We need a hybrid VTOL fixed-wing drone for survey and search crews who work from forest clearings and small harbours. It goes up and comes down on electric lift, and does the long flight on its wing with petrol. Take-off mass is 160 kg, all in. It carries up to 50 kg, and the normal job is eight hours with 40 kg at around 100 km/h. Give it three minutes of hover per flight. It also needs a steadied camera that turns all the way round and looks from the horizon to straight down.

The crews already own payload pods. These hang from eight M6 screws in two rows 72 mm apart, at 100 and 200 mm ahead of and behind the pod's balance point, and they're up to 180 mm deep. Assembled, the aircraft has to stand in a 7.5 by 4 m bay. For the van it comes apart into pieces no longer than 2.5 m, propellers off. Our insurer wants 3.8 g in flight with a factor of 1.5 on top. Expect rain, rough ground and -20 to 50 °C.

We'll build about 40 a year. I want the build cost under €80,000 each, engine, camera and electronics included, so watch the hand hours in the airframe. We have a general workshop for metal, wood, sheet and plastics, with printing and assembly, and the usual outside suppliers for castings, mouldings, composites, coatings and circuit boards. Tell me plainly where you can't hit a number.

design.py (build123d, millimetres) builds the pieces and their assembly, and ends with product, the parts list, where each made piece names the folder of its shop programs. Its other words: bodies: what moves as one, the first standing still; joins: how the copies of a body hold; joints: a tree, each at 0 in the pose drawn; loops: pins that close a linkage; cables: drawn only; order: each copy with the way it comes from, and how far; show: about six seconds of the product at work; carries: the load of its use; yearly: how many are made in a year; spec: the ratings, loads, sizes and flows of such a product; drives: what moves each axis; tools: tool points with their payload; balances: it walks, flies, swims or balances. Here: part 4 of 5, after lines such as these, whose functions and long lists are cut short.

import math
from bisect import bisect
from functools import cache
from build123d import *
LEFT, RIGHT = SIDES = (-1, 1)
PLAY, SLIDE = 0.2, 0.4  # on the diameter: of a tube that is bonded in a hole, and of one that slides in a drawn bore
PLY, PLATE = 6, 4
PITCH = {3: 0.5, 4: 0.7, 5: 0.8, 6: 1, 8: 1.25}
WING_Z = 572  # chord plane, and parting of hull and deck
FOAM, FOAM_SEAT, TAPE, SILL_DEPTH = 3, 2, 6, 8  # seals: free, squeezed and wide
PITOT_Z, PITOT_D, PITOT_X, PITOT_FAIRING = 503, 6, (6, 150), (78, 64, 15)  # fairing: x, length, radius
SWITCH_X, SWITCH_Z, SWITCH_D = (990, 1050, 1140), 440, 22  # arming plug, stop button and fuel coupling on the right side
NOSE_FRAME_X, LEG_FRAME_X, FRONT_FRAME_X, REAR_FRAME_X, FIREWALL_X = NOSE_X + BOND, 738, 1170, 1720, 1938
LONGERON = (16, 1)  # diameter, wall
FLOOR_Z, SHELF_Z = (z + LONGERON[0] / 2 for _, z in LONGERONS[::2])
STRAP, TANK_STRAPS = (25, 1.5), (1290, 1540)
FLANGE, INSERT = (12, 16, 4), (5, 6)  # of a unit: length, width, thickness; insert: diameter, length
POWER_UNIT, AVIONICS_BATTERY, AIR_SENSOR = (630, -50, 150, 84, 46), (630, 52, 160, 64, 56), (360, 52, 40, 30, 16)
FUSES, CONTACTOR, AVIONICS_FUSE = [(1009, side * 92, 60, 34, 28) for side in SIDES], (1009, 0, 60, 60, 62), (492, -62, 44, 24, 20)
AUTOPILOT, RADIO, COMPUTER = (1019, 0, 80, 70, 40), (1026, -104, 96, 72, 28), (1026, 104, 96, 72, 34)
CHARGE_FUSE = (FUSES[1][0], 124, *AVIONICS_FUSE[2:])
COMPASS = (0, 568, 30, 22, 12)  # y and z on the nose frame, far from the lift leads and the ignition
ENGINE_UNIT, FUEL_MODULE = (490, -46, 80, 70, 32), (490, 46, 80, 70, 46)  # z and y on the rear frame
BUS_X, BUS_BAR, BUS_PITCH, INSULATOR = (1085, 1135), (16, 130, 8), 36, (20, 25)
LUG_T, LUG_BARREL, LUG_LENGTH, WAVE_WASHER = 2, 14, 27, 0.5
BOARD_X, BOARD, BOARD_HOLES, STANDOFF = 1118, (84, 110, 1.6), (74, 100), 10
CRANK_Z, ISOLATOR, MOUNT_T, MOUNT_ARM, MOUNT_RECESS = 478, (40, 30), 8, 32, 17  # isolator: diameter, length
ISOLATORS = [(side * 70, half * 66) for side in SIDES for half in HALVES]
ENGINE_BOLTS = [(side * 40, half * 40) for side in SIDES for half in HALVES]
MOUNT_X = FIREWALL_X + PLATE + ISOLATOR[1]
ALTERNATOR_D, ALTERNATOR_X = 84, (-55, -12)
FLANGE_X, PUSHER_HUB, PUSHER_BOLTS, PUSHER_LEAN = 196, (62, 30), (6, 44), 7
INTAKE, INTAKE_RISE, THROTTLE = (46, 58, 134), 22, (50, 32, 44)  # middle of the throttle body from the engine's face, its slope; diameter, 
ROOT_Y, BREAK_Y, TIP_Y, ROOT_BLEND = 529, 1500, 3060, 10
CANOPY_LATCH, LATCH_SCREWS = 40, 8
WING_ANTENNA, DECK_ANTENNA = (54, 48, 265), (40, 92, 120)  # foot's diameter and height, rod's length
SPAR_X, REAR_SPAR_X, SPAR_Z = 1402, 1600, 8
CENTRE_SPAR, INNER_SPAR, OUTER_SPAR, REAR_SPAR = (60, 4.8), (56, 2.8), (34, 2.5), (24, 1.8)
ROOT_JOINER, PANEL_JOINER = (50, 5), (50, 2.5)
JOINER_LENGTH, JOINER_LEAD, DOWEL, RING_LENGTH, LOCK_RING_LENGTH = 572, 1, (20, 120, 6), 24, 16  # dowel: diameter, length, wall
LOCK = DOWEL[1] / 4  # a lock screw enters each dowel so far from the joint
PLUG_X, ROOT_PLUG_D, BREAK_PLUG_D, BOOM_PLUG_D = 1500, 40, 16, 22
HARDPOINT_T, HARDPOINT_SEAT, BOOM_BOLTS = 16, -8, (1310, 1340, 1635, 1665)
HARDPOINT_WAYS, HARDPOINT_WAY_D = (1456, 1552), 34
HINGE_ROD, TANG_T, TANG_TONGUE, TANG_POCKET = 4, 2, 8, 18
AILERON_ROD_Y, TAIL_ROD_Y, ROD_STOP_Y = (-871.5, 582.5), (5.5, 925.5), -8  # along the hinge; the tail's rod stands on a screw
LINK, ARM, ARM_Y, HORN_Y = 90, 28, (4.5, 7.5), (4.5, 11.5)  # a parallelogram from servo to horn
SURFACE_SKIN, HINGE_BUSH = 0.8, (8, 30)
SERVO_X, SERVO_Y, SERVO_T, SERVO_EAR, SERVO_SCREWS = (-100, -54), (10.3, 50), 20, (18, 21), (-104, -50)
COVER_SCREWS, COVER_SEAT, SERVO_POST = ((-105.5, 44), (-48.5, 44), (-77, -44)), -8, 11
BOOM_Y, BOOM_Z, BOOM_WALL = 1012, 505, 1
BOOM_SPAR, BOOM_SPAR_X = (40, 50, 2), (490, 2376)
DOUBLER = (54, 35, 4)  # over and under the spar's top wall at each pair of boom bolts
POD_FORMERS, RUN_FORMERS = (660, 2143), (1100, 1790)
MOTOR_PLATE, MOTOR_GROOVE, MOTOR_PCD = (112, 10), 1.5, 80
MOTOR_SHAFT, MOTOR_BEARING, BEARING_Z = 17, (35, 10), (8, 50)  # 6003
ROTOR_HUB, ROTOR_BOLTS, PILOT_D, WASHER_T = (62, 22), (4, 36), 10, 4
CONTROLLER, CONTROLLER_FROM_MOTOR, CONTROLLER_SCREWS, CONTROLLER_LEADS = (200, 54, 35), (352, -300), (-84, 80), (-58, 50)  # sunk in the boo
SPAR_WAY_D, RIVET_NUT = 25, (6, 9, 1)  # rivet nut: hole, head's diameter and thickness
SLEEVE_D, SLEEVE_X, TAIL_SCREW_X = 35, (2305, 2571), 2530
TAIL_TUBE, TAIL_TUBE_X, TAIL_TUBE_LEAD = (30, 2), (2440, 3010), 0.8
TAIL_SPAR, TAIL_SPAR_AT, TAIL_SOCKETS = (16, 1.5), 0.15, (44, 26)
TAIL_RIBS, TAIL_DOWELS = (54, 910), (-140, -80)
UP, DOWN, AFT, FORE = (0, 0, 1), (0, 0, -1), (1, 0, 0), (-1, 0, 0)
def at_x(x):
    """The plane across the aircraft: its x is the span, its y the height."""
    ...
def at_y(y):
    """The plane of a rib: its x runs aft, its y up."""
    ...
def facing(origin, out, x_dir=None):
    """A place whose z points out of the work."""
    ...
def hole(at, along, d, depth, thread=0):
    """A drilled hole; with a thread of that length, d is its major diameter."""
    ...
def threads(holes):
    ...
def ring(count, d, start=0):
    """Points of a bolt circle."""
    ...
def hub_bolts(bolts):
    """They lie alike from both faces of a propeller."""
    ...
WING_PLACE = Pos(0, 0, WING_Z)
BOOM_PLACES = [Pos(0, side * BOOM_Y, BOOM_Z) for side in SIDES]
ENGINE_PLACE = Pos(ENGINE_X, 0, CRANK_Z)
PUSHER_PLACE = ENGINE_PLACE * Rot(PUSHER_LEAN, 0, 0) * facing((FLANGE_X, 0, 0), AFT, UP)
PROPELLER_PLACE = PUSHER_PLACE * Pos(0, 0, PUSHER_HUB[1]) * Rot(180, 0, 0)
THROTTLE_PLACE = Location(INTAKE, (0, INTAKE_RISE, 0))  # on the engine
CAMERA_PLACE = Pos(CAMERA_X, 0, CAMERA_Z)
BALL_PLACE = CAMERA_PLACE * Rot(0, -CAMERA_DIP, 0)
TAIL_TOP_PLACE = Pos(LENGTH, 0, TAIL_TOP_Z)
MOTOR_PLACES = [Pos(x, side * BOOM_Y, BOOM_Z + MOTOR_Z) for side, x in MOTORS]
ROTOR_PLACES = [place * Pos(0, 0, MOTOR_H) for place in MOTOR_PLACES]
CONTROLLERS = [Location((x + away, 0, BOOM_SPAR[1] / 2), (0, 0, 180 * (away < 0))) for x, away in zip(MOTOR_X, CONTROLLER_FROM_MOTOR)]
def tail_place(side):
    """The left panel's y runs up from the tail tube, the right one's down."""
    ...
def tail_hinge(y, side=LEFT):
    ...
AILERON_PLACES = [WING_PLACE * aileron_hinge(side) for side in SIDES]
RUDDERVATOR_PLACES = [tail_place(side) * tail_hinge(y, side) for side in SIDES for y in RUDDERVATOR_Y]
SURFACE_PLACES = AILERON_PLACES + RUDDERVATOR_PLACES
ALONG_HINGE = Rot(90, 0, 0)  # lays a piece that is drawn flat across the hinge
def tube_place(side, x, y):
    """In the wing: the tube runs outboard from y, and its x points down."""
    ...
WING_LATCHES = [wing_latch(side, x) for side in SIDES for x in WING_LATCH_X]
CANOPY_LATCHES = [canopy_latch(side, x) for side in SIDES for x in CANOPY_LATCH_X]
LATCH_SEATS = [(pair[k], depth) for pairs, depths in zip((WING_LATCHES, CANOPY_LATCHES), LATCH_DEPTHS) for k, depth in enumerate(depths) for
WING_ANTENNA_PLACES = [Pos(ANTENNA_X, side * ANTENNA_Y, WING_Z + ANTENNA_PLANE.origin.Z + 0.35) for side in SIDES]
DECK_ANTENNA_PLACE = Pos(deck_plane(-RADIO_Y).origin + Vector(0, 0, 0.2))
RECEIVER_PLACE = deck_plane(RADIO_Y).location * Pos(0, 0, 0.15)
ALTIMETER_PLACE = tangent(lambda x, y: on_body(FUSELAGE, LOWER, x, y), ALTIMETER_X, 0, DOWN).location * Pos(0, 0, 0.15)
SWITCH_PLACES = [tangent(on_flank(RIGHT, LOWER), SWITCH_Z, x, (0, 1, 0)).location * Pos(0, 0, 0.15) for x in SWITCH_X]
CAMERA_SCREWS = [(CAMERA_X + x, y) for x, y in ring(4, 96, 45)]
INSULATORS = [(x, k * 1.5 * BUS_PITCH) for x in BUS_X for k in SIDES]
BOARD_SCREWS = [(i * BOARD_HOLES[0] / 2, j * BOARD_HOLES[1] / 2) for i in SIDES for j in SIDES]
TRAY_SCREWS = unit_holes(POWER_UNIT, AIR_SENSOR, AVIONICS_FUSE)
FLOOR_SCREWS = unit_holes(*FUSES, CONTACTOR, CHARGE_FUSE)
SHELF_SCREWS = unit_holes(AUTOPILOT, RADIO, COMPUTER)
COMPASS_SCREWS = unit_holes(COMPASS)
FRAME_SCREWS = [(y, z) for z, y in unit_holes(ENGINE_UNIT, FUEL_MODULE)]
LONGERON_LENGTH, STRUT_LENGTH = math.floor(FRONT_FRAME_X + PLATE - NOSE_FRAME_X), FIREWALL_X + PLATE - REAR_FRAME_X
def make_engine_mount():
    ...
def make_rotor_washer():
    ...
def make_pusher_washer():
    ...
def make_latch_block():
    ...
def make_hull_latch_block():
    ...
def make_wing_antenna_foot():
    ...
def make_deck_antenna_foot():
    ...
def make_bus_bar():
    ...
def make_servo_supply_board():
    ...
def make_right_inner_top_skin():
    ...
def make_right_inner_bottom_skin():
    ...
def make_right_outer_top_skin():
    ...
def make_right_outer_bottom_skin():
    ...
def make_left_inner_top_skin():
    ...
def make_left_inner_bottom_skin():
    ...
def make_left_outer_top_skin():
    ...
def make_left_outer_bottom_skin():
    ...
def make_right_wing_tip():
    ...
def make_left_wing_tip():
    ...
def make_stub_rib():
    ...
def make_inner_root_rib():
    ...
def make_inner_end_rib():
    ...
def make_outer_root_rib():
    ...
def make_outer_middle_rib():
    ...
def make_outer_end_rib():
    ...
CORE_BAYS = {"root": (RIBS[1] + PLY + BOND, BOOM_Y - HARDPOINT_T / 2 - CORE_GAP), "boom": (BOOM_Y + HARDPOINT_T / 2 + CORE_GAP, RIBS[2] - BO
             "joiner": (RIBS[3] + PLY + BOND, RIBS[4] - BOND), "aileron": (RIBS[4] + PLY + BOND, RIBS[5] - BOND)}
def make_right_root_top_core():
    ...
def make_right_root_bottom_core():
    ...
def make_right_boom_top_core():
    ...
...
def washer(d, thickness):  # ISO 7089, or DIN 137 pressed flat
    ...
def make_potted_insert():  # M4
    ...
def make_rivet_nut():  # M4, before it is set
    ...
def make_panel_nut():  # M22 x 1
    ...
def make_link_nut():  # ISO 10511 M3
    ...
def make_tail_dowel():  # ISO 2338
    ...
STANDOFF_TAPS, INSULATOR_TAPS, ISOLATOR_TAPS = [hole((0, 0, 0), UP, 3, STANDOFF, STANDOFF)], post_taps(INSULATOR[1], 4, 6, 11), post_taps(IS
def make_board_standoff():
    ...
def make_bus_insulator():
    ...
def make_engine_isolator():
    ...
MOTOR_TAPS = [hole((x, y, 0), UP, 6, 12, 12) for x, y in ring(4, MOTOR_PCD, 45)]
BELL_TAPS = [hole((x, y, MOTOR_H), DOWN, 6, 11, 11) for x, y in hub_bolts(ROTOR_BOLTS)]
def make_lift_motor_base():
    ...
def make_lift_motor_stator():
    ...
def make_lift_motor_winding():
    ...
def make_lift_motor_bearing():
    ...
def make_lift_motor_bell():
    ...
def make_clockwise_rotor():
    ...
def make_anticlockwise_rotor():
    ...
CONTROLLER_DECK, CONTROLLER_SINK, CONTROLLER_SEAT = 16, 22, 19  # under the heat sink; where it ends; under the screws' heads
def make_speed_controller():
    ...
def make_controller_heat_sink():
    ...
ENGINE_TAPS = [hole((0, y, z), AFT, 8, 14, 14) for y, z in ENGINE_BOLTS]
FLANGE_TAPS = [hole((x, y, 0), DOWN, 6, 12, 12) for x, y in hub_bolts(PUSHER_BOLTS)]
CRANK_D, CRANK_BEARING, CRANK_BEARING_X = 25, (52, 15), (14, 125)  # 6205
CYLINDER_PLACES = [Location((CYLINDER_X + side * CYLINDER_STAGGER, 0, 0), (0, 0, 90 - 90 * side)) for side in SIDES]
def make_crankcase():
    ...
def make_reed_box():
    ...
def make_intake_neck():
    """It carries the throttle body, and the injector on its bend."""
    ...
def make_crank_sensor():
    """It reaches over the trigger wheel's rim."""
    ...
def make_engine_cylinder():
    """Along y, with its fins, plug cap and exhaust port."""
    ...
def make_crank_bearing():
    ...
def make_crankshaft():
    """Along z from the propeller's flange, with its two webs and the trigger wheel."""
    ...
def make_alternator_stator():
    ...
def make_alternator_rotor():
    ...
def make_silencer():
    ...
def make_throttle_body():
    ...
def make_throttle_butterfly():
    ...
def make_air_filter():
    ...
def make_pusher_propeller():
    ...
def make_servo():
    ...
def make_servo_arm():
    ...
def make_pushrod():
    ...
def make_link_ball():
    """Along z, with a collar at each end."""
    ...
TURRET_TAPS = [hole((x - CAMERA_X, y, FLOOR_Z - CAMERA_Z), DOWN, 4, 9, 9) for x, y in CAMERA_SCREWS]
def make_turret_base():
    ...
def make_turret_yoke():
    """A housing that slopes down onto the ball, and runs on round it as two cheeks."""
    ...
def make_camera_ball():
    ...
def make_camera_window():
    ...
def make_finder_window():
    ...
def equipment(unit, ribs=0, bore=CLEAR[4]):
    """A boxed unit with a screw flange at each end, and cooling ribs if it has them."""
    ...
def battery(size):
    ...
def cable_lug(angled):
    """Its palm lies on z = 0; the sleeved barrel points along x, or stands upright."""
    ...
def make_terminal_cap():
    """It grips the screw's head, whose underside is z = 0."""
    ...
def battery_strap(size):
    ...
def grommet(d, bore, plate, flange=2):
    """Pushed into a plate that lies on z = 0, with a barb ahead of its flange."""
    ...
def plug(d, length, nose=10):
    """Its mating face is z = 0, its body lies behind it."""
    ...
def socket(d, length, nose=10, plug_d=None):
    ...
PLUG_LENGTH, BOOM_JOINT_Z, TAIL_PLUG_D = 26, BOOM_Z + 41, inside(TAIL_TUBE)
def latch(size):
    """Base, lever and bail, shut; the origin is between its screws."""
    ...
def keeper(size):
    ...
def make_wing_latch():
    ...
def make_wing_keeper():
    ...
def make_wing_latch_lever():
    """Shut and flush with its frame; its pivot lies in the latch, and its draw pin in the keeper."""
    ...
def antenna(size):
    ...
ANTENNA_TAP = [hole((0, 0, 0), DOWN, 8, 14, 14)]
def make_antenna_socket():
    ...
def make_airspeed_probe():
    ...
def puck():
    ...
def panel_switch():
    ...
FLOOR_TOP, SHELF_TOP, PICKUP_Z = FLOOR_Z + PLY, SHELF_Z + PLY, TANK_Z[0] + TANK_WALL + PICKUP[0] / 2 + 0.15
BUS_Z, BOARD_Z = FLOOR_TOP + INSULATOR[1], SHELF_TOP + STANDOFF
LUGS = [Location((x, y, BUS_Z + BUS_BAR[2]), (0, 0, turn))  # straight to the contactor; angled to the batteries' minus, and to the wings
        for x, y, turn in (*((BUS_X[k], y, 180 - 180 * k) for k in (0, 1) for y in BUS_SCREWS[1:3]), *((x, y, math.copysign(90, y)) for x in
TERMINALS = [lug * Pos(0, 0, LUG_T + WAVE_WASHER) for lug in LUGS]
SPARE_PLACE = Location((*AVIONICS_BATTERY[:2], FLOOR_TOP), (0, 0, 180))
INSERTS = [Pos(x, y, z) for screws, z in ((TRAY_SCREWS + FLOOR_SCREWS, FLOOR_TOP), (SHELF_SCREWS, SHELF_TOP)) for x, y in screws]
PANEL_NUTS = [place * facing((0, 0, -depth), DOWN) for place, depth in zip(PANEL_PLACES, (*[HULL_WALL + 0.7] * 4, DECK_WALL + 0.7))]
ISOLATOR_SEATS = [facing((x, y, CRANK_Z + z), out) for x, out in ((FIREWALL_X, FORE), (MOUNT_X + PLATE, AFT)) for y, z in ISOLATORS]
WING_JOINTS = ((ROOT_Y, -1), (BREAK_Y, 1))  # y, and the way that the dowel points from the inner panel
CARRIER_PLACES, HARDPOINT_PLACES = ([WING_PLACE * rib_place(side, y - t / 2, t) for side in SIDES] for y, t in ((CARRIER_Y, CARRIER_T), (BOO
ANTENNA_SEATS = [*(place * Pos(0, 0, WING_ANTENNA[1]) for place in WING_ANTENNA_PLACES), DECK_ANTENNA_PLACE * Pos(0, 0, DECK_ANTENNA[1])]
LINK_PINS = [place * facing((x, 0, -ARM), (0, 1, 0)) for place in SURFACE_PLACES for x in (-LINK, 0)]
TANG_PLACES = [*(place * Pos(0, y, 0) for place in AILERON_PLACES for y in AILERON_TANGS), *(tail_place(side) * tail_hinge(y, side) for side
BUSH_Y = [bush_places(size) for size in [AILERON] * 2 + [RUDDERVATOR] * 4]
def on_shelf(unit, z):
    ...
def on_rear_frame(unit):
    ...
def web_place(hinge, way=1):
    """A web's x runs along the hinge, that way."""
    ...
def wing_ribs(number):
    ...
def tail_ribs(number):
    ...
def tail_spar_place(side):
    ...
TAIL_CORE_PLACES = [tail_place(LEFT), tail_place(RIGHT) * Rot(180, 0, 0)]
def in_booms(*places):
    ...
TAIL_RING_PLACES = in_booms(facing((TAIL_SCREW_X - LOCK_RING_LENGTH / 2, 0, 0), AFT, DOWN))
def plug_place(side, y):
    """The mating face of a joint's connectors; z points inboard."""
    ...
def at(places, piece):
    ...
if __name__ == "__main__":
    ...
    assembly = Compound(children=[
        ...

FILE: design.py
        on_shelf(CHARGE_FUSE, FLOOR_TOP) * equipment(CHARGE_FUSE),  # Charge fuse-1
        *at([Pos(x, y, FLOOR_TOP) for x, y in INSULATORS], make_bus_insulator()),  # Bus insulator
        *at([Pos(x, 0, BUS_Z) for x in BUS_X], make_bus_bar()),  # Bus bar
        *at([facing((x, y, FLOOR_Z), DOWN) for x, y in INSULATORS], button_screw(4, 12)),  # Insulator screw, thread lock
        *at(LUGS[:2], cable_lug(False)),  # Straight lug
        *at(LUGS[2:], cable_lug(True)),  # Angled lug
        *at([lug * Pos(0, 0, LUG_T) for lug in LUGS], washer(6, WAVE_WASHER)),  # Terminal washer
        *at(TERMINALS[:4], cap_screw(6, 10)),  # Inner terminal screw
        *at(TERMINALS[4:], cap_screw(6, 20)),  # Outer terminal screw
        *at(TERMINALS, make_terminal_cap()),  # Terminal cap
        on_shelf(AVIONICS_FUSE, FLOOR_TOP) * equipment(AVIONICS_FUSE),  # Avionics fuse-1
        on_shelf(POWER_UNIT, FLOOR_TOP) * equipment(POWER_UNIT, 8),  # Power unit-1
        SPARE_PLACE * battery(AVIONICS_BATTERY[2:]),  # Avionics battery-1
        on_shelf(AVIONICS_BATTERY, 0) * at_y(STRAP[0] / 2).location * battery_strap(AVIONICS_BATTERY[2:]),  # Short battery strap-1
        on_shelf(AIR_SENSOR, FLOOR_TOP) * equipment(AIR_SENSOR),  # Airspeed sensor-1
        at_x(NOSE_FRAME_X + PLY).location * Pos(*COMPASS[:2]) * equipment(COMPASS, bore=3.2),  # Compass-1
        *at([facing((NOSE_FRAME_X + PLY + FLANGE[2], y, z), AFT) for y, z in COMPASS_SCREWS], tapping_screw(13)),  # Compass screw
        on_shelf(AUTOPILOT, SHELF_TOP) * equipment(AUTOPILOT),  # Autopilot-1
        on_shelf(RADIO, SHELF_TOP) * equipment(RADIO, 7),  # Radio-1
        on_shelf(COMPUTER, SHELF_TOP) * equipment(COMPUTER, 7),  # Vision computer-1
        on_rear_frame(ENGINE_UNIT) * equipment(ENGINE_UNIT),  # Engine control unit-1
        on_rear_frame(FUEL_MODULE) * equipment(FUEL_MODULE),  # Fuel pump-1
        *at(INSERTS, make_potted_insert()),  # Potted insert
        *at([place * Pos(0, 0, FLANGE[2]) for place in INSERTS], washer(4, WAVE_WASHER)),  # Unit washer
        *at([place * Pos(0, 0, FLANGE[2] + WAVE_WASHER) for place in INSERTS], button_screw(4, 10)),  # Unit screw
        *at([facing((REAR_FRAME_X + PLATE + FLANGE[2], y, z), AFT) for y, z in FRAME_SCREWS], button_screw(4, 8)),  # Engine unit screw, thread lock
        Pos(BOARD_X, 0, BOARD_Z) * make_servo_supply_board(),  # Servo supply board-1
        *at([Pos(BOARD_X + x, y, SHELF_TOP) for x, y in BOARD_SCREWS], make_board_standoff()),  # Board standoff
        *at([facing((BOARD_X + x, y, SHELF_Z), DOWN) for x, y in BOARD_SCREWS], cap_screw(3, 10)),  # Standoff screw, thread lock
        *at([Pos(BOARD_X + x, y, BOARD_Z + BOARD[2]) for x, y in BOARD_SCREWS], cap_screw(3, 6)),  # Board screw, thread lock
        SWITCH_PLACES[0] * panel_switch(),  # Arming plug-1
        SWITCH_PLACES[1] * panel_switch(),  # Stop button-1
        SWITCH_PLACES[2] * panel_switch(),  # Fuel coupling-1
        RECEIVER_PLACE * puck(),  # Satellite receiver-1
        ALTIMETER_PLACE * puck(),  # Radar altimeter-1
        *at(PANEL_NUTS, make_panel_nut()),  # Panel nut
        facing((PITOT_X[0], 0, PITOT_Z), AFT) * make_airspeed_probe(),  # Airspeed probe-1
        DECK_ANTENNA_PLACE * make_deck_antenna_foot(),  # Deck antenna foot-1
        ANTENNA_SEATS[2] * antenna(DECK_ANTENNA),  # Deck antenna-1
        *at(WING_ANTENNA_PLACES, make_wing_antenna_foot()),  # Wing antenna foot
        *at(ANTENNA_SEATS[:2], antenna(WING_ANTENNA)),  # Wing antenna
        *at(ANTENNA_SEATS, make_antenna_socket()),  # Antenna socket
        *at([pair[0] for pair in WING_LATCHES], make_wing_latch()),  # Wing latch
        *at([pair[0] for pair in WING_LATCHES], make_wing_latch_lever()),  # Wing latch lever
        *at([pair[1] for pair in WING_LATCHES], make_wing_keeper()),  # Wing keeper
        *at([pair[0] for pair in CANOPY_LATCHES], latch(CANOPY_LATCH)),  # Canopy latch
        *at([pair[1] for pair in CANOPY_LATCHES], keeper(CANOPY_LATCH)),  # Canopy keeper
        *at([seat * Pos(0, 0, -depth) for seat, depth in LATCH_SEATS[:8] + LATCH_SEATS[12:]], make_latch_block()),  # Latch block
        *at([seat * Pos(0, 0, -depth) for seat, depth in LATCH_SEATS[8:12]], make_hull_latch_block()),  # Hull latch block
        *at([seat * Pos(0, k * LATCH_SCREWS / 2, 1) for seat, _ in LATCH_SEATS for k in SIDES], tapping_screw(9.5)),  # Latch screw

        CAMERA_PLACE * make_turret_base(),  # Turret base-1
        CAMERA_PLACE * make_turret_yoke(),  # Turret yoke-1
        BALL_PLACE * make_camera_ball(),  # Camera ball-1
        BALL_PLACE * make_camera_window(),  # Camera window-1
        BALL_PLACE * make_finder_window(),  # Finder window-1
        *at([Pos(x, y, FLOOR_TOP) for x, y in CAMERA_SCREWS], button_screw(4, 12)),  # Turret screw, thread lock

        *at([facing((FIREWALL_X + PLATE, y, CRANK_Z + z), AFT) for y, z in ISOLATORS], make_engine_isolator()),  # Engine isolator
        *at(ISOLATOR_SEATS, washer(8, WAVE_WASHER)),  # Isolator washer
        *at([seat * Pos(0, 0, WAVE_WASHER) for seat in ISOLATOR_SEATS], cap_screw(8, 12)),  # Isolator screw, thread lock
        Pos(0, 0, CRANK_Z) * at_x(MOUNT_X).location * make_engine_mount(),  # Engine mount-1
        *at([facing((MOUNT_X, y, CRANK_Z + z), FORE) for y, z in ENGINE_BOLTS], cap_screw(8, 20)),  # Engine bolt, thread lock
        ENGINE_PLACE * make_crankcase(),  # Engine crankcase-1
        *at([ENGINE_PLACE * place for place in CYLINDER_PLACES], make_engine_cylinder()),  # Engine cylinder
        *at([ENGINE_PLACE * at_x(x).location for x in CRANK_BEARING_X], make_crank_bearing()),  # Crank bearing
        PUSHER_PLACE * make_crankshaft(),  # Crankshaft-1
        ENGINE_PLACE * facing((ALTERNATOR_X[1], 0, 0), FORE) * make_alternator_stator(),  # Alternator stator-1
        ENGINE_PLACE * at_x(ALTERNATOR_X[0]).location * make_alternator_rotor(),  # Alternator rotor-1
        ENGINE_PLACE * make_silencer(),  # Silencer-1
        ENGINE_PLACE * make_reed_box(),  # Reed box-1
        ENGINE_PLACE * make_intake_neck(),  # Intake neck-1
        ENGINE_PLACE * make_crank_sensor(),  # Crank sensor-1
        ENGINE_PLACE * THROTTLE_PLACE * make_throttle_body(),  # Throttle body-1
        ENGINE_PLACE * THROTTLE_PLACE * make_throttle_butterfly(),  # Throttle butterfly-1
        ENGINE_PLACE * THROTTLE_PLACE * facing((-THROTTLE[2] / 2, 0, 0), FORE) * make_air_filter(),  # Air filter-1
        PROPELLER_PLACE * make_pusher_propeller(),  # Pusher propeller-1
        PUSHER_PLACE * Pos(0, 0, PUSHER_HUB[1]) * make_pusher_washer(),  # Pusher washer-1
        *at([PUSHER_PLACE * Pos(x, y, PUSHER_HUB[1] + WASHER_T) for x, y in hub_bolts(PUSHER_BOLTS)], cap_screw(6, 45)),  # Pusher bolt, thread lock

        tube_place(RIGHT, SPAR_X, -CENTRE_LENGTH / 2) * make_centre_spar(),  # Centre spar-1
        tube_place(RIGHT, REAR_SPAR_X, -CENTRE_LENGTH / 2) * make_centre_rear_spar(),  # Centre rear spar-1
        *at([tube_place(side, SPAR_X, ROOT_Y + 0.5) for side in SIDES], make_inner_spar()),  # Inner spar
        *at([tube_place(side, REAR_SPAR_X, ROOT_Y + 0.5) for side in SIDES], make_inner_rear_spar()),  # Inner rear spar
        *at([tube_place(side, SPAR_X, OUTER_SPAR_Y[0]) for side in SIDES], make_outer_spar()),  # Outer spar
        *at([tube_place(side, REAR_SPAR_X, BREAK_Y + 1) for side in SIDES], make_dowel_socket()),  # Dowel socket
        *at([tube_place(side, SPAR_X, ROOT_Y - JOINER_LENGTH / 2) for side in SIDES], make_root_joiner()),  # Root joiner
        *at([tube_place(side, SPAR_X, BREAK_Y - JOINER_LENGTH / 2) for side in SIDES], make_panel_joiner()),  # Panel joiner
        *at([facing((REAR_SPAR_X, side * (y - way * DOWEL[1] / 2), WING_Z + SPAR_Z), (0, side * way, 0), DOWN) for y, way in WING_JOINTS for side in SIDES], make_wing_dowel()),  # Wing dowel
        *at([tube_place(side, SPAR_X, y) for side in SIDES for y in RING_Y], make_spar_ring()),  # Spar ring
        *at([facing((REAR_SPAR_X, side * (y + way * LOCK), WING_Z + SPAR_Z - REAR_SPAR[0] / 2), DOWN) for y, way in WING_JOINTS for side in SIDES], button_screw(5, 10)),  # Wing lock screw, thread lock
        *at(wing_ribs(0), make_stub_rib()),  # Stub rib
        *at(wing_ribs(1), make_inner_root_rib()),  # Inner root rib
        *at(wing_ribs(2), make_inner_end_rib()),  # Inner end rib
        *at(wing_ribs(3), make_outer_root_rib()),  # Outer root rib
        *at(wing_ribs(4), make_outer_middle_rib()),  # Outer middle rib
        *at(wing_ribs(5), make_outer_end_rib()),  # Outer end rib
        WING_PLACE * make_left_root_top_core(),  # Left root top core-1
        WING_PLACE * make_left_root_bottom_core(),  # Left root bottom core-1
        WING_PLACE * make_left_boom_top_core(),  # Left boom top core-1
        WING_PLACE * make_left_boom_bottom_core(),  # Left boom bottom core-1
        WING_PLACE * make_left_joiner_top_core(),  # Left joiner top core-1
        WING_PLACE * make_left_joiner_bottom_core(),  # Left joiner bottom core-1
        WING_PLACE * make_left_aileron_top_core(),  # Left aileron top core-1
        WING_PLACE * make_left_aileron_bottom_core(),  # Left aileron bottom core-1
        WING_PLACE * make_right_root_top_core(),  # Right root top core-1
        WING_PLACE * make_right_root_bottom_core(),  # Right root bottom core-1
        WING_PLACE * make_right_boom_top_core(),  # Right boom top core-1
        WING_PLACE * make_right_boom_bottom_core(),  # Right boom bottom core-1
        WING_PLACE * make_right_joiner_top_core(),  # Right joiner top core-1
        WING_PLACE * make_right_joiner_bottom_core(),  # Right joiner bottom core-1
        WING_PLACE * make_right_aileron_top_core(),  # Right aileron top core-1
        WING_PLACE * make_right_aileron_bottom_core(),  # Right aileron bottom core-1
        *at(HARDPOINT_PLACES, make_boom_hardpoint()),  # Boom hardpoint
        *at([place * Pos(x, SPAR_Z) for place in HARDPOINT_PLACES for x in HARDPOINT_WAYS], grommet(HARDPOINT_WAY_D, 30, HARDPOINT_T, 1)),  # Hardpoint grommet
        WING_PLACE * make_left_inner_top_skin(),  # Left inner top skin-1
        WING_PLACE * make_left_inner_bottom_skin(),  # Left inner bottom skin-1
        WING_PLACE * make_left_outer_top_skin(),  # Left outer top skin-1
        WING_PLACE * make_left_outer_bottom_skin(),  # Left outer bottom skin-1
        WING_PLACE * make_left_wing_tip(),  # Left wing tip-1
        WING_PLACE * make_right_inner_top_skin(),  # Right inner top skin-1
        WING_PLACE * make_right_inner_bottom_skin(),  # Right inner bottom skin-1
        WING_PLACE * make_right_outer_top_skin(),  # Right outer top skin-1
        WING_PLACE * make_right_outer_bottom_skin(),  # Right outer bottom skin-1
        WING_PLACE * make_right_wing_tip(),  # Right wing tip-1
        *at([plug_place(side, ROOT_Y) for side in SIDES], plug(ROOT_PLUG_D, PLUG_LENGTH)),  # Root plug
        *at([plug_place(side, ROOT_Y) for side in SIDES], socket(ROOT_PLUG_D, PLUG_LENGTH)),  # Root socket
        *at([plug_place(side, BREAK_Y) for side in SIDES], plug(BREAK_PLUG_D, PLUG_LENGTH)),  # Panel plug
        *at([plug_place(side, BREAK_Y) for side in SIDES], socket(BREAK_PLUG_D, PLUG_LENGTH)),  # Panel socket
        *at([Pos(PLUG_X, side * BOOM_Y, BOOM_JOINT_Z) for side in SIDES], plug(BOOM_PLUG_D, BOOM_JOINT_Z - BOOM_Z + 18)),  # Boom plug
        *at([Pos(PLUG_X, side * BOOM_Y, BOOM_JOINT_Z) for side in SIDES], socket(BOOM_PLUG_D, WING_Z + PLUG_SEAT - BOOM_JOINT_Z)),  # Boom socket

        *at([place * ALONG_HINGE for place in AILERON_PLACES], make_aileron()),  # Aileron
        *at([place * ALONG_HINGE for place in RUDDERVATOR_PLACES], make_ruddervator()),  # Ruddervator
        *at([place * ALONG_HINGE for place in AILERON_PLACES], make_aileron_core()),  # Aileron core
        *at([place * ALONG_HINGE for place in RUDDERVATOR_PLACES], make_ruddervator_core()),  # Ruddervator core
        *at([place * Pos(0, y + HINGE_BUSH[1] / 2, 0) * ALONG_HINGE for place, places in zip(SURFACE_PLACES, BUSH_Y) for y in places], make_hinge_bush()),  # Hinge bush
        *at(AILERON_PLACES, make_aileron_horn()),  # Aileron horn
        *at(RUDDERVATOR_PLACES, make_ruddervator_horn()),  # Ruddervator horn
        *at([web_place(place, side) for place, side in zip(AILERON_PLACES, SIDES)], make_aileron_web()),  # Aileron web
        *at([web_place(tail_place(side) * tail_hinge(0), -side) for side in SIDES], make_tail_web()),  # Tail web
        *at([place * ALONG_HINGE * Pos(0, 0, -TANG_T / 2) for place in TANG_PLACES], make_hinge_tang()),  # Hinge tang
        *at([place * Pos(0, side * sum(AILERON_ROD_Y) / 2, 0) * ALONG_HINGE for place, side in zip(AILERON_PLACES, SIDES)], make_aileron_hinge_rod()),  # Aileron hinge rod
        *at([tail_place(side) * tail_hinge(sum(TAIL_ROD_Y) / 2, side) * ALONG_HINGE for side in SIDES], make_tail_hinge_rod()),  # Tail hinge rod
        *at([tail_place(side) * tail_hinge(ROD_STOP_Y, side) * facing((0, 0, 0), (0, side, 0)) for side in SIDES], tapping_screw(13, 5.5)),  # Rod screw
        *at(SURFACE_PLACES, make_servo_frame()),  # Servo frame
        *at([place * facing((x, y, COVER_SEAT), DOWN) for place in SURFACE_PLACES for x, y in COVER_SCREWS], tapping_screw(16)),  # Cover screw
        *at(SURFACE_PLACES, make_servo()),  # Servo
        *at(SURFACE_PLACES, make_servo_arm()),  # Servo arm
        *at([place * facing((x, SERVO_EAR[0], 0), (0, -1, 0)) for place in SURFACE_PLACES for x in SERVO_SCREWS], tapping_screw(13)),  # Servo screw
        *at(SURFACE_PLACES, make_pushrod()),  # Pushrod
        *at(LINK_PINS, make_link_ball()),  # Link ball
        *at([place * facing((0, 0, -4), DOWN) for place in LINK_PINS[::2]], cap_screw(3, 16)),  # Arm screw
        *at([place * facing((0, 0, -4), DOWN) for place in LINK_PINS[1::2]], cap_screw(3, 20)),  # Horn screw
        *at([place * Pos(0, 0, (ARM_Y, HORN_Y)[k % 2][1]) for k, place in enumerate(LINK_PINS)], make_link_nut()),  # Link nut
        WING_PLACE * make_left_aileron_servo_cover(),  # Left aileron servo cover-1
        WING_PLACE * make_right_aileron_servo_cover(),  # Right aileron servo cover-1
        tail_place(LEFT) * make_left_low_servo_cover(),  # Left low servo cover-1
        tail_place(LEFT) * make_left_high_servo_cover(),  # Left high servo cover-1
        tail_place(RIGHT) * make_right_low_servo_cover(),  # Right low servo cover-1
        tail_place(RIGHT) * make_right_high_servo_cover(),  # Right high servo cover-1

        *at(BOOM_PLACES, make_boom_top_shell()),  # Boom top shell
        *at(BOOM_PLACES, make_boom_bottom_shell()),  # Boom bottom shell
        *at(BOOM_PLACES, make_boom_spar()),  # Boom spar
        *at(BOOM_PLACES, make_front_pod_former()),  # Front pod former
        *at(BOOM_PLACES, make_rear_pod_former()),  # Rear pod former
        *at(in_booms(*[at_x(x - PLY / 2).location for x in RUN_FORMERS]), make_run_former()),  # Run former
        *at(in_booms(*[Pos(x, 0, z) for z in DOUBLER_Z for x in DOUBLER_X]), make_boom_doubler()),  # Boom doubler
        *at(in_booms(*[Pos(x, 0, DOUBLER_Z[1] + DOUBLER[2]) for x in BOOM_BOLTS]), make_boom_spacer()),  # Boom spacer
        *at(in_booms(*[facing((x, 0, DOUBLER_Z[0]), DOWN) for x in BOOM_BOLTS]), cap_screw(8, 55)),  # Boom bolt, thread lock
        *at([place * Rot(180, 0, 0) for place in MOTOR_PLACES], make_motor_plate()),  # Motor plate
        *at(in_booms(*[facing((x, y, BOOM_SPAR[1] / 2 - BOOM_SPAR[2]), DOWN) for x, y in PLATE_BOLTS]), cap_screw(6, 10)),  # Plate bolt, thread lock
        *at([place * facing((x, y, -MOTOR_PLATE[1]), DOWN) for place in MOTOR_PLACES for x, y in ring(4, MOTOR_PCD, 45)], cap_screw(6, 20)),  # Motor screw, thread lock
        *at(MOTOR_PLACES, make_lift_motor_base()),  # Lift motor base
        *at(MOTOR_PLACES, make_lift_motor_stator()),  # Lift motor stator
        *at(MOTOR_PLACES, make_lift_motor_winding()),  # Lift motor winding
        *at([place * Pos(0, 0, z) for place in MOTOR_PLACES for z in BEARING_Z], make_lift_motor_bearing()),  # Lift motor bearing
        *at(MOTOR_PLACES, make_lift_motor_bell()),  # Lift motor bell
        *at(ROTOR_PLACES[::3], make_clockwise_rotor()),  # Clockwise rotor
        *at(ROTOR_PLACES[1:3], make_anticlockwise_rotor()),  # Anticlockwise rotor
        *at([place * Pos(0, 0, ROTOR_HUB[1]) for place in ROTOR_PLACES], make_rotor_washer()),  # Rotor washer
        *at([place * Pos(x, y, ROTOR_HUB[1] + WASHER_T) for place in ROTOR_PLACES for x, y in hub_bolts(ROTOR_BOLTS)], button_screw(6, 35)),  # Rotor screw, thread lock
        *at(in_booms(*CONTROLLERS), make_speed_controller()),  # Speed controller
        *at(in_booms(*CONTROLLERS), make_controller_heat_sink()),  # Controller heat sink
        *at(in_booms(*[place * Pos(x, 0, CONTROLLER_SEAT) for place in CONTROLLERS for x in CONTROLLER_SCREWS]), cap_screw(4, 30)),  # Controller screw, thread lock
        *at(in_booms(*[Pos(x, 0, BOOM_SPAR[1] / 2) for x in RIVET_NUTS]), make_rivet_nut()),  # Rivet nut
        *at(in_booms(*[Pos(x, 0, BOOM_SPAR[1] / 2 - BOOM_SPAR[2]) for x in SPAR_WAYS]), grommet(SPAR_WAY_D, 21, BOOM_SPAR[2], RIVET_NUT[2])),  # Spar grommet
        *at(in_booms(facing((SLEEVE_X[0], 0, 0), AFT, DOWN)), make_tail_sleeve()),  # Tail sleeve
        *at(in_booms(Pos(), Rot(180, 0, 0)), make_sleeve_saddle()),  # Sleeve saddle
        *at(in_booms(facing((TAIL_SCREW_X, 0, -SLEEVE_D / 2), DOWN)), button_screw(5, 10)),  # Tail lock screw, thread lock

        *at(in_booms(facing((TAIL_TUBE_X[0], 0, 0), AFT, DOWN)), make_tail_tube()),  # Tail tube
        *at(TAIL_RING_PLACES, make_tail_lock_ring()),  # Tail lock ring
        *at(TAIL_RING_PLACES, grommet(TAIL_LOCK_BORE, 9, LOCK_RING_LENGTH)),  # Tail grommet
        *at(in_booms(facing((TAIL_TUBE_X[0], 0, 0), FORE)), plug(TAIL_PLUG_D, PLUG_LENGTH)),  # Tail plug
        *at(in_booms(facing((TAIL_TUBE_X[0], 0, 0), FORE)), socket(TAIL_TUBE[0] + PLAY, PLUG_LENGTH, plug_d=TAIL_PLUG_D)),  # Tail socket
        BOOM_PLACES[0] * make_left_tail_pod(),  # Left tail pod-1
        BOOM_PLACES[1] * make_right_tail_pod(),  # Right tail pod-1
        *at([tail_spar_place(side) for side in SIDES], make_tail_spar()),  # Tail spar
        *at(tail_ribs(0), make_tail_root_rib()),  # Tail root rib
        *at(tail_ribs(1), make_tail_top_rib()),  # Tail top rib
        *at(TAIL_CORE_PLACES, make_tail_core_a()),  # Tail core A
        *at(TAIL_CORE_PLACES, make_tail_core_b()),  # Tail core B

        tail_place(LEFT) * make_left_tail_outer_skin(),  # Left tail outer skin-1
        tail_place(LEFT) * make_left_tail_inner_skin(),  # Left tail inner skin-1
        tail_place(RIGHT) * make_right_tail_outer_skin(),  # Right tail outer skin-1
        tail_place(RIGHT) * make_right_tail_inner_skin(),  # Right tail inner skin-1
        TAIL_TOP_PLACE * make_left_tail_top(),  # Left tail top-1
        TAIL_TOP_PLACE * make_right_tail_top(),  # Right tail top-1
        *at([TAIL_TOP_PLACE * facing((x, -20, 0), (0, 1, 0)) for x in TAIL_DOWELS], make_tail_dowel()),  # Tail dowel
    ])


# ---------------------------------------------------------------- the product

GREY, DARK = "#9ba5b3 paint", "#1e1e20 paint"
AL7075, AL6061 = "aluminium 7075-T6", "aluminium 6061-T6"
SIDE_NAMES = ("Left", "Right")


def made(material, finish, *names, **more):
    return {name: {"folder": name.lower().replace(" ", "_"), "material": material, "finish": finish, **more} for name in names}


def unit(sold_as, material, finish, grams, **more):
    return {"bought": sold_as, "material": material, "finish": finish, "grams": grams, **more}


def standard(size, *names):
    return {name: {"bought": size, "finish": "stainless steel" if size.startswith("TAPPING") else "zinc steel"} for name in names}


def locked(name):
    return name + ", thread lock"


def panel_thread(male, end):
    return [{"male": male, "d": SWITCH_D, "pitch": 1, "from": [0, 0, 0], "to": [0, 0, end]}]


def panel_unit(sold_as, material, finish, grams):
    return unit(sold_as + ", bushing M22 x 1", material, finish, grams, threads=panel_thread(True, -12))


def trim(length):
    return unit(f"self-adhesive edge trim, {length} m", "EPDM rubber", "black rubber", round(18 * length))


def foam_tape(width, length):
    return unit(f"self-adhesive closed-cell EPDM foam tape {width} x 3, {length} m", "foam", "grey foam", round(0.5 * width * length, 1))


def carbon_tube(size, length):
    """Stock tube, ordered cut to length; it weighs 1.55 g a cubic centimetre."""
    d, wall = size
    return unit(f"roll-wrapped carbon tube {d} x {d - 2 * wall:g}, {length:g} long", "carbon fibre", "black plastic", round(1.55e-3 * math.pi * (d - wall) * wall * length))


def handed(*names):
    return [f"{side} {name}" for side in SIDE_NAMES for name in names]


def one(name, index=0):
    return f"{name}-{index + 1}"


def some(name, count, group=0):
    """That group of so many copies."""
    return [one(name, group * count + k) for k in range(count)]


def each(index, *names):
    return [one(name, index) for name in names]


def glued(these, those):
    return [[a, b, "glue"] for a in these for b in those]


def put(copies, way=None, travel=100):
    step = {"put": [copies] if isinstance(copies, str) else copies}
    return step if way is None else {**step, "from": way, "travel": travel}


def along(copies, *moves):
    return {**put(copies), "path": list(moves)}


def in_turn(copies, way, travel=100):
    return [put(copy, way, travel) for copy in copies]


def group(name, way, travel, *sequence):
    """Built aside, then brought in as one."""
    return [{"group": name, "steps": list(sequence)}, put("@" + name, way, travel)]


LIFT_MOTOR = "brushless outrunner lift motor 11040, 50 KV, 100 V, 16 kW peak, Hall sensors, two 6003 bearings"
SPEED_CONTROLLER = "potted brushless speed controller 24S 100 V 200 A with blade parking"
ENGINE = "opposed twin two-stroke petrol engine 275 cc, 19 kW, 26 N m, with crank sensor, starter-alternator 28 V 800 W, silencer and throttle servo"
TURRET = "pan and tilt camera gimbal with brushless motors, encoders and slip ring, 24 V 20 W"
SERVO = "sealed brushless servo 8.4 V, 8 N m, steel gears, magnetic encoder, with arm"
PUSHROD = "ball-link pushrod M4, 90 between centres"
WING_LATCH_SOLD = "low-profile over-centre latch 80 x 36 with flush lever and keeper, 500 N"
CANOPY_LATCH_SOLD = f"toggle latch {CANOPY_LATCH} with wire bail and catch plate, 200 N"
STRAP_SOLD = "polyester lashing strap 25 wide"

PIECES = {
    **made("PC", GREY, "Fuselage hull", "Nose cap", "Deck", "Canopy", "Boom top shell", "Boom bottom shell",
           *handed("inner top skin", "inner bottom skin", "outer top skin", "outer bottom skin", "tail outer skin", "tail inner skin")),
    **made("PC", GREY, "Aileron", "Ruddervator"),
    **made("PA12", GREY, "Probe fairing", "Deck hatch", "Deck antenna foot", "Wing antenna foot", "Aileron horn", "Ruddervator horn",
           *handed("wing tip", "tail pod", "tail top", "aileron servo cover", "low servo cover", "high servo cover")),
    **made("PA12", "dark grey plastic", "Nose ring", "Hatch ledge", "Latch block", "Hull latch block", "Servo frame", "Front pod former", "Rear pod former",
           "Sleeve saddle", "Front sill", "Rear sill"),
    **made("plywood", "plywood", "Nose frame", "Camera tray", "Battery floor", "Avionics shelf", "Tank floor", "Inner end rib", "Outer root rib", "Outer middle rib",
           "Outer end rib", "Aileron web", "Tail web", "Tail root rib", "Tail top rib", "Run former"),
    # Closed-cell structural foam of 150 kg a cubic metre, bonded with toughened epoxy
    **made("foam", "#b8bcc2 foam", *handed(*(f"{bay} {half} core" for bay in CORE_BAYS for half in ("top", "bottom"))), "Tail core A", "Tail core B", "Aileron core", "Ruddervator core"),
    **made(AL7075, "aluminium", "Leg frame", "Front main frame", "Rear main frame", "Firewall", "Spar carrier", "Boom hardpoint", "Motor plate", "Engine mount", "Rotor washer",
           "Pusher washer", "Centre rear spar", "Dowel socket", "Wing dowel", "Hinge tang", "Stub rib", "Inner root rib", "Payload rail", "Boom spar", "Boom doubler", "Leg nut plate"),
    # A glass scrim in each glue line keeps the carbon off the anodised aluminium
    "Centre spar": carbon_tube(CENTRE_SPAR, CENTRE_LENGTH), "Inner spar": carbon_tube(INNER_SPAR, INNER_LENGTH), "Outer spar": carbon_tube(OUTER_SPAR, OUTER_LENGTH),
    "Root joiner": carbon_tube(ROOT_JOINER, JOINER_LENGTH), "Panel joiner": carbon_tube(PANEL_JOINER, JOINER_LENGTH), "Inner rear spar": carbon_tube(REAR_SPAR, INNER_LENGTH),
    "Tail spar": carbon_tube(TAIL_SPAR, TAIL_SPAR_LENGTH), "Longeron": carbon_tube(LONGERON, LONGERON_LENGTH), "Firewall strut": carbon_tube(LONGERON, STRUT_LENGTH),
    **made(AL7075, DARK, "Leg", "Tail tube"),
    **made(AL6061, "aluminium", "Payload beam", "Rail spacer", "Boom spacer", "Spar ring", "Tail lock ring"),
    **made(AL6061, GREY, "Tail sleeve"),
    **made("stainless steel 304", "stainless steel", "Aileron hinge rod", "Tail hinge rod"),
    **made("HDPE", "#e6e0cc plastic", "Fuel tank"),
    **made("copper", "#c0281e paint", "Bus bar"),  # tinned, and insulated by powder coat except under the lugs
    **made("FR4", "green plastic", "Servo supply board"),
    **standard("TAPPING 2.9x9.5", "Hatch screw", "Latch screw"), **standard("TAPPING 2.9x13", "Nose screw", "Servo screw", "Compass screw"),
    **standard("TAPPING 2.9x16", "Cover screw"), **standard("TAPPING 5.5x13", "Rod screw"),
    # Machine screws are zinc-plated, class 10.9; where no thread lock is named, a wave washer or a lock nut secures them
    **standard("ISO7380 M4x8", locked("Engine unit screw")), **standard("ISO7380 M4x10", "Unit screw"),
    **standard("ISO7380 M4x12", locked("Insulator screw"), locked("Turret screw")),
    **standard("ISO7380 M5x10", locked("Wing lock screw"), locked("Tail lock screw")),
    **standard("ISO7380 M6x35", locked("Rotor screw")),
    **standard("ISO4762 M3x6", locked("Board screw")), **standard("ISO4762 M3x10", locked("Standoff screw")), **standard("ISO4762 M3x16", "Arm screw"),
    **standard("ISO4762 M3x20", "Horn screw"), **standard("ISO4762 M4x30", locked("Controller screw")),
    **standard("ISO4762 M6x10", locked("Plate bolt"), "Inner terminal screw"), **standard("ISO4762 M6x16", locked("Frame screw")),
    **standard("ISO4762 M6x20", locked("Motor screw"), "Outer terminal screw"), **standard("ISO4762 M6x45", locked("Pusher bolt")),
    **standard("ISO4762 M8x12", locked("Isolator screw")), **standard("ISO4762 M8x20", locked("Engine bolt")), **standard("ISO4762 M8x30", locked("Leg bolt")),
    **standard("ISO4762 M8x55", locked("Boom bolt")), **standard("ISO4762 M8x60", locked("Rail bolt")),
    **standard("ISO10511 M3", "Link nut"), **standard("ISO2338 8x40", "Tail dowel"),
    **standard("ISO7089 M8", "Leg washer"), **standard("DIN137 M8", "Isolator washer"), **standard("DIN137 M6", "Terminal washer"),
    **standard("DIN137 M4", "Unit washer"),  # no thread lock here: it cracks the units' plastic cases
    "Potted insert": unit("knurled insert M4 x 6 for bonding", "brass", "brass", 0.4, threads=threads([hole((0, 0, 0), DOWN, 4, INSERT[1], INSERT[1])])),
    "Rivet nut": unit("blind rivet nut M4, flat head, sheet 0.5-3, steel", "zinc steel", "zinc steel", 1.4, threads=threads([hole((0, 0, -5.5), DOWN, 4, 4.5, 4.5)])),
    "Panel nut": unit("thin panel nut M22x1, hexagon 25, 3 thick, brass", "brass", "nickel", 4.5, threads=panel_thread(False, 3)),
    "Lift motor base": unit(LIFT_MOTOR, "aluminium", "#4a4a4e paint", 260, threads=threads(MOTOR_TAPS)),
    "Lift motor stator": unit(LIFT_MOTOR, "steel", "steel", 1050),
    "Lift motor winding": unit(LIFT_MOTOR, "copper", "copper", 750),
    "Lift motor bearing": unit(LIFT_MOTOR, "steel", "chrome", 39),
    "Lift motor bell": unit(LIFT_MOTOR, "aluminium", "#7d7d80 paint", 1050, threads=threads(BELL_TAPS)),
    "Clockwise rotor": unit("carbon propeller 46 x 17 inch, clockwise", "carbon fibre", DARK, 480),
    "Anticlockwise rotor": unit("carbon propeller 46 x 17 inch, anticlockwise", "carbon fibre", DARK, 480),
    "Speed controller": unit(SPEED_CONTROLLER, "aluminium", "#a2a2a6 paint", 380),
    "Controller heat sink": unit(SPEED_CONTROLLER, "aluminium", "#38383a paint", 240),
    "Engine crankcase": unit(ENGINE, "aluminium", "#77787a paint", 1750, threads=threads(ENGINE_TAPS)),
    "Engine cylinder": unit(ENGINE, "aluminium", "#3c3c3e paint", 1450),
    "Crank bearing": unit(ENGINE, "steel", "chrome", 128),
    "Crankshaft": unit(ENGINE, "steel", "#6c6c70 paint", 2000, threads=threads(FLANGE_TAPS)),
    "Alternator stator": unit(ENGINE, "copper", "copper", 520),
    "Alternator rotor": unit(ENGINE, "steel", "blackened steel", 420),
    "Silencer": unit(ENGINE, "stainless steel", "stainless steel", 650),
    "Reed box": unit(ENGINE, "PA6-GF30", "#2a2a2c plastic", 130),
    "Intake neck": unit(ENGINE, "aluminium", "#a4a4a6 paint", 75),
    "Crank sensor": unit(ENGINE, "PBT", "#66686c plastic", 20),
    "Throttle body": unit(ENGINE, "aluminium", "#303032 paint", 240),
    "Throttle butterfly": unit(ENGINE, "brass", "brass", 20),
    "Air filter": unit(ENGINE, "aluminium", "#88888a paint", 70),
    "Engine isolator": unit("rubber buffer mount 40 x 30 M8, two tapped holes, chloroprene", "rubber", "black rubber", 84, threads=threads(ISOLATOR_TAPS)),
    "Pusher propeller": unit("carbon pusher propeller 24 x 22 inch", "carbon fibre", DARK, 330),
    "Servo": unit(SERVO, "aluminium", DARK, 92),
    "Servo arm": unit(SERVO, "aluminium", "aluminium", 8),
    "Hinge bush": unit("dry-running polymer sleeve bush 4 x 8 x 30", "PA6", "white plastic", 1.3),
    "Pushrod": unit(PUSHROD, "stainless steel", "stainless steel", 14),
    "Link ball": unit(PUSHROD, "brass", "brass", 2),
    "Turret base": unit(TURRET, "aluminium", "#d8d8da paint", 420, threads=threads(TURRET_TAPS)),
    "Turret yoke": unit(TURRET, "aluminium", "#d8d8da paint", 480),
    "Camera ball": unit(TURRET, "aluminium", "#d8d8da paint", 620),
    "Camera window": unit(TURRET, "glass", "black glass", 14),
    "Finder window": unit(TURRET, "glass", "black glass", 1),
    "Lift battery": unit("lithium polymer battery 12S 44.4 V 12 Ah, 25 C, 50 C for ten seconds, with protection, thermistor and 25 W foil heater", "lithium polymer", "#27406e plastic", 3250),
    "Lift fuse": unit("slow bolt-down fuse 300 A 125 V, 400 A for thirty seconds, in its covered holder", "PBT", "black plastic", 90),
    "Avionics fuse": unit("blade fuse 40 A 32 V in its covered holder", "PBT", "black plastic", 25),
    "Charge fuse": unit("ceramic fuse 6.3 x 32, 10 A 125 V DC, breaks 10 kA, in its covered holder", "PBT", "black plastic", 25),
    "Battery plug": unit("keyed anti-spark battery plug, two poles, 180 A, 250 A for three minutes, 400 A for ten seconds", "PA6", "yellow plastic", 22),
    "Straight lug": unit("sleeved tubular cable lug 25 mm2, M6", "copper", "tin", 6),
    "Angled lug": unit("sleeved tubular cable lug 25 mm2, M6, 90 degrees", "copper", "tin", 7),
    "Terminal cap": unit("insulating cap for an M6 terminal", "silicone", "black rubber", 1.3),
    "Contactor": unit("sealed contactor 500 A 120 V, 800 A for ten seconds, 24 V coil, with pre-charge and current sensor", "PBT", "black plastic", 430),
    "Bus insulator": unit("standoff insulator 20 x 25, M4 and M6", "polyester", "red plastic", 16, threads=threads(INSULATOR_TAPS)),
    "Power unit": unit("power unit 800 W: starter drive, chargers, fused outlets 24 V and twice 8.4 V 15 A", "aluminium", DARK, 700),
    "Avionics battery": unit("lithium polymer battery 6S 22.2 V 8 Ah, with protection and thermistor", "lithium polymer", "#27406e plastic", 1100),
    "Airspeed sensor": unit("differential pressure sensor 5 V", "ABS", "black plastic", 18),
    "Compass": unit("three-axis compass 5 V, CAN", "ABS", "black plastic", 12),
    "Autopilot": unit("autopilot with two damped inertial units, 24 V 6 W", "aluminium", "#d8641e paint", 190),
    "Radio": unit("mesh radio with three antenna ports, 24 V 20 W", "aluminium", DARK, 260),
    "Vision computer": unit("vision computer 24 V 20 W", "aluminium", "aluminium", 300),
    "Engine control unit": unit("ignition and injection unit 24 V 30 W", "aluminium", "aluminium", 280),
    "Fuel pump": unit("fuel pump 24 V 15 W with filter, regulator and shut-off valve", "aluminium", DARK, 260),
    "Board standoff": unit("hexagon standoff M3 x 10, tapped through", "brass", "brass", 1.6, threads=threads(STANDOFF_TAPS)),
    "Arming plug": panel_unit("arming plug and its socket, 24 V 3 A", "PA6", "yellow plastic", 35),
    "Stop button": panel_unit("latching stop button, two contacts, 24 V 3 A", "PA6", "red plastic", 35),
    "Fuel coupling": panel_unit("dry-break fuelling coupling with a second port for the vent, and a roll-over valve in that", "aluminium", "aluminium", 40),
    "Satellite receiver": panel_unit("satellite receiver with antenna, 5 V", "ASA", GREY, 45),
    "Radar altimeter": panel_unit("radar altimeter 24 GHz, 5 V 1 W", "ASA", GREY, 60),
    "Airspeed probe": unit("pitot-static tube 6 x 144", "stainless steel", "stainless steel", 18),
    "Deck antenna": unit("rod antenna 13 x 120, on a sprung M8 base", "glass fibre", DARK, 25, threads=[{"male": True, "d": 8, "pitch": PITCH[8], "from": [0, 0, 0], "to": [0, 0, -12]}]),
    "Wing antenna": unit("rod antenna 13 x 265, on a sprung M8 base", "glass fibre", DARK, 50, threads=[{"male": True, "d": 8, "pitch": PITCH[8], "from": [0, 0, 0], "to": [0, 0, -12]}]),
    "Antenna socket": unit("coaxial antenna socket 11 x 18, M8", "brass", "brass", 8, threads=threads(ANTENNA_TAP)),
    "Wing latch": unit(WING_LATCH_SOLD, "aluminium", "#66686e paint", 10),
    "Wing latch lever": unit(WING_LATCH_SOLD, "stainless steel", "stainless steel", 20),
    "Wing keeper": unit(WING_LATCH_SOLD, "aluminium", "#66686e paint", 10),
    "Canopy latch": unit(CANOPY_LATCH_SOLD, "stainless steel", "stainless steel", 8),
    "Canopy keeper": unit(CANOPY_LATCH_SOLD, "stainless steel", "stainless steel", 3),
    "Root plug": unit("blind-mate plug 40: two 350 A (400 A for ten seconds), 12 signal and one coaxial contact", "PBT", "black plastic", 70),
    "Root socket": unit("blind-mate socket 40: two 350 A (400 A for ten seconds), 12 signal and one coaxial contact", "PBT", "black plastic", 70),
    "Boom plug": unit("blind-mate plug 22: two 350 A for a minute (400 A for ten seconds), and 8 signal contacts", "PBT", "black plastic", 50),
    "Boom socket": unit("blind-mate socket 22: two 350 A for a minute (400 A for ten seconds), and 8 signal contacts", "PBT", "black plastic", 40),
    "Panel plug": unit("blind-mate plug 16: four 7 A contacts", "PBT", "black plastic", 9),
    "Panel socket": unit("blind-mate socket 16: four 7 A contacts", "PBT", "black plastic", 9),
    "Tail plug": unit("blind-mate plug 26: four 12 A contacts", "PBT", "black plastic", 14),
    "Tail socket": unit("blind-mate socket 30: four 12 A contacts", "PBT", "black plastic", 16),
    "Tank fitting": unit("spin-weld tank fitting with barbs and clamp nut for 5 mm hose", "HDPE", "black plastic", 4),
    "Fuel pickup": unit("weighted fuel pick-up with filter, for 5 mm hose", "brass", "brass", 24),
    "Front tank strap": unit(STRAP_SOLD + ", 1.2 m", "fabric", "black fabric", 45, flexible=True),
    "Rear tank strap": unit(STRAP_SOLD + ", 1.1 m", "fabric", "black fabric", 42, flexible=True),
    "Battery strap": unit(STRAP_SOLD + ", 0.7 m", "fabric", "black fabric", 26, flexible=True),
    "Short battery strap": unit(STRAP_SOLD + ", 0.5 m", "fabric", "black fabric", 18, flexible=True),
    "Firewall grommet": unit("push-in grommet for a 20 hole in a 4 plate, bore 14", "silicone", "black rubber", 2),
    "Spar grommet": unit("push-in grommet for a 25 hole in a 2 wall, bore 21", "silicone", "black rubber", 1.3),
    "Hardpoint grommet": unit("push-in grommet for a 34 hole in a 16 plate, bore 30", "silicone", "black rubber", 5),
    "Tail grommet": unit("push-in grommet for a 12 hole in a 16 plate, bore 9", "silicone", "black rubber", 1.2),
    "Leg frame trim": trim(0.42), "Front frame trim": trim(0.56), "Rear frame trim": trim(0.27), "Carrier trim": trim(0.29),
    "Front canopy seal": foam_tape(TAPE, 0.45), "Rear canopy seal": foam_tape(22, 0.53), **dict.fromkeys(handed("rim seal"), foam_tape(TAPE, 0.85)),
    "Hatch seal": unit("die-cut self-adhesive EPDM foam gasket, 3 thick", "foam", "grey foam", 2),
    "Strut cap": unit("end plug for tube 16 x 1", "silicone", "black rubber", 1),
    "Foot pad": unit("self-adhesive rubber pad 44 x 15 x 5", "rubber", "black rubber", 4),
}

# Sets of copies
FRAMES = each(0, "Nose frame", "Leg frame", "Front main frame", "Rear main frame", "Firewall")
INNER_RIBS = ("Inner root rib", "Boom hardpoint", "Inner end rib")
OUTER_RIBS = ("Outer root rib", "Outer middle rib", "Outer end rib")
TAIL_RIB_NAMES = ("Tail root rib", "Tail top rib")
ROTORS = ["Clockwise rotor-1", "Anticlockwise rotor-1", "Anticlockwise rotor-2", "Clockwise rotor-2"]
ROTOR_NAMES = [f"{side.lower()} {end} rotor" for side in SIDE_NAMES for end in ("front", "rear")]
SURFACE_NAMES = ["left aileron", "right aileron", *(f"{side.lower()} {end} ruddervator" for side in SIDE_NAMES for end in ("low", "high"))]
SURFACES, SURFACE_CORES, HORNS = (some("Aileron" + part, 2) + some("Ruddervator" + part, 4) for part in ("", " core", " horn"))
BUSHES = [*(some("Hinge bush", 4, k) for k in range(2)), *(some("Hinge bush", 2, k) for k in range(4, 8))]
COVERS = [one(name) for name in handed("aileron servo cover") + handed("low servo cover", "high servo cover")]
THROWS = [20] * 2 + [25] * 4
ENGINE_PARTS = [*each(0, "Engine crankcase", "Crankshaft", "Alternator stator", "Alternator rotor", "Silencer", "Reed box", "Intake neck", "Crank sensor"),
                *each(0, "Throttle body", "Throttle butterfly", "Air filter"), *some("Engine cylinder", 2), *some("Crank bearing", 2)]
BATTERIES, TERMINAL_SCREWS = [*some("Lift battery", 4), "Avionics battery-1"], some("Inner terminal screw", 4) + some("Outer terminal screw", 4)
PANEL_UNITS = each(0, "Arming plug", "Stop button", "Fuel coupling", "Radar altimeter", "Satellite receiver")
LATCH_PARTS = [copy for name in ("Wing latch", "Wing keeper", "Canopy latch", "Canopy keeper") for copy in some(name, 4)]


def skins(s, panel):
    halves = ("outer", "inner") if panel == "tail" else ("top", "bottom")
    return [one(f"{SIDE_NAMES[s]} {panel} {half} skin") for half in halves]


PANEL_BAYS = {"inner": ("root", "boom"), "outer": ("joiner", "aileron")}


def cores(s, panel):
    """Those under each of its two skins."""
    if panel == "tail":
        return [[core] for core in each(s, "Tail core A", "Tail core B")[::-SIDES[s]]]
    return [[one(f"{SIDE_NAMES[s]} {bay} {half} core") for bay in PANEL_BAYS[panel]] for half in ("top", "bottom")]


def core_joins(s, panel, *spars):
    """Each half to its skin, to the other half and to the spar in its bay."""
    upper, lower = cores(s, panel)
    return [*(join for shell, halves in zip(skins(s, panel), (upper, lower)) for join in glued([shell], halves)),
            *(join for top, bottom, spar in zip(upper, lower, each(s, *spars)) for join in (*glued([top], [bottom]), *glued([top, bottom], [spar])))]


def tangs(s, panel):
    return some("Hinge tang", 4, s) if panel == "outer" else [one("Hinge tang", 8 + 3 * s + k) for k in range(3)]


def on_floor(name, k):
    """One copy for each screw hole of the tray, the floor or the shelf."""
    counts = [len(screws) for screws in (TRAY_SCREWS, FLOOR_SCREWS, SHELF_SCREWS)]
    return [one(name, sum(counts[:k]) + j) for j in range(counts[k])]


def pin_parts(index):
    return [one("Link ball", index), one(("Arm screw", "Horn screw")[index % 2], index // 2), one("Link nut", index)]


LATCH_BLOCKS = [*some("Latch block", 8), *some("Hull latch block", 4), *some("Latch block", 4, 2)]
LATCH_SKINS = [*(skins(k // 2, "inner")[0] for k in range(4)), *["Deck-1"] * 4, *["Fuselage hull-1"] * 4, *["Canopy-1"] * 4]

# The latches are drawn shut, without their links and the mouths of their hooks; the antennas are drawn stiff, without the springs in their bases
BODIES = {
    "frame": [],
    **{name: [ROTORS[k], *each(k, "Lift motor bell", "Rotor washer"), *some(locked("Rotor screw"), 4, k)] for k, name in enumerate(ROTOR_NAMES)},
    "pusher": [*each(0, "Crankshaft", "Alternator rotor", "Pusher propeller", "Pusher washer"), *some(locked("Pusher bolt"), 6)],
    "throttle": ["Throttle butterfly-1"],
    "turret": ["Turret yoke-1"],
    "camera": each(0, "Camera ball", "Camera window", "Finder window"),
    **{name: [SURFACES[k], SURFACE_CORES[k], *BUSHES[k], HORNS[k], *pin_parts(2 * k + 1)] for k, name in enumerate(SURFACE_NAMES)},
    **{name + " servo": [one("Servo arm", k), *pin_parts(2 * k)] for k, name in enumerate(SURFACE_NAMES)},
    **{name + " rod": [one("Pushrod", k)] for k, name in enumerate(SURFACE_NAMES)},
}
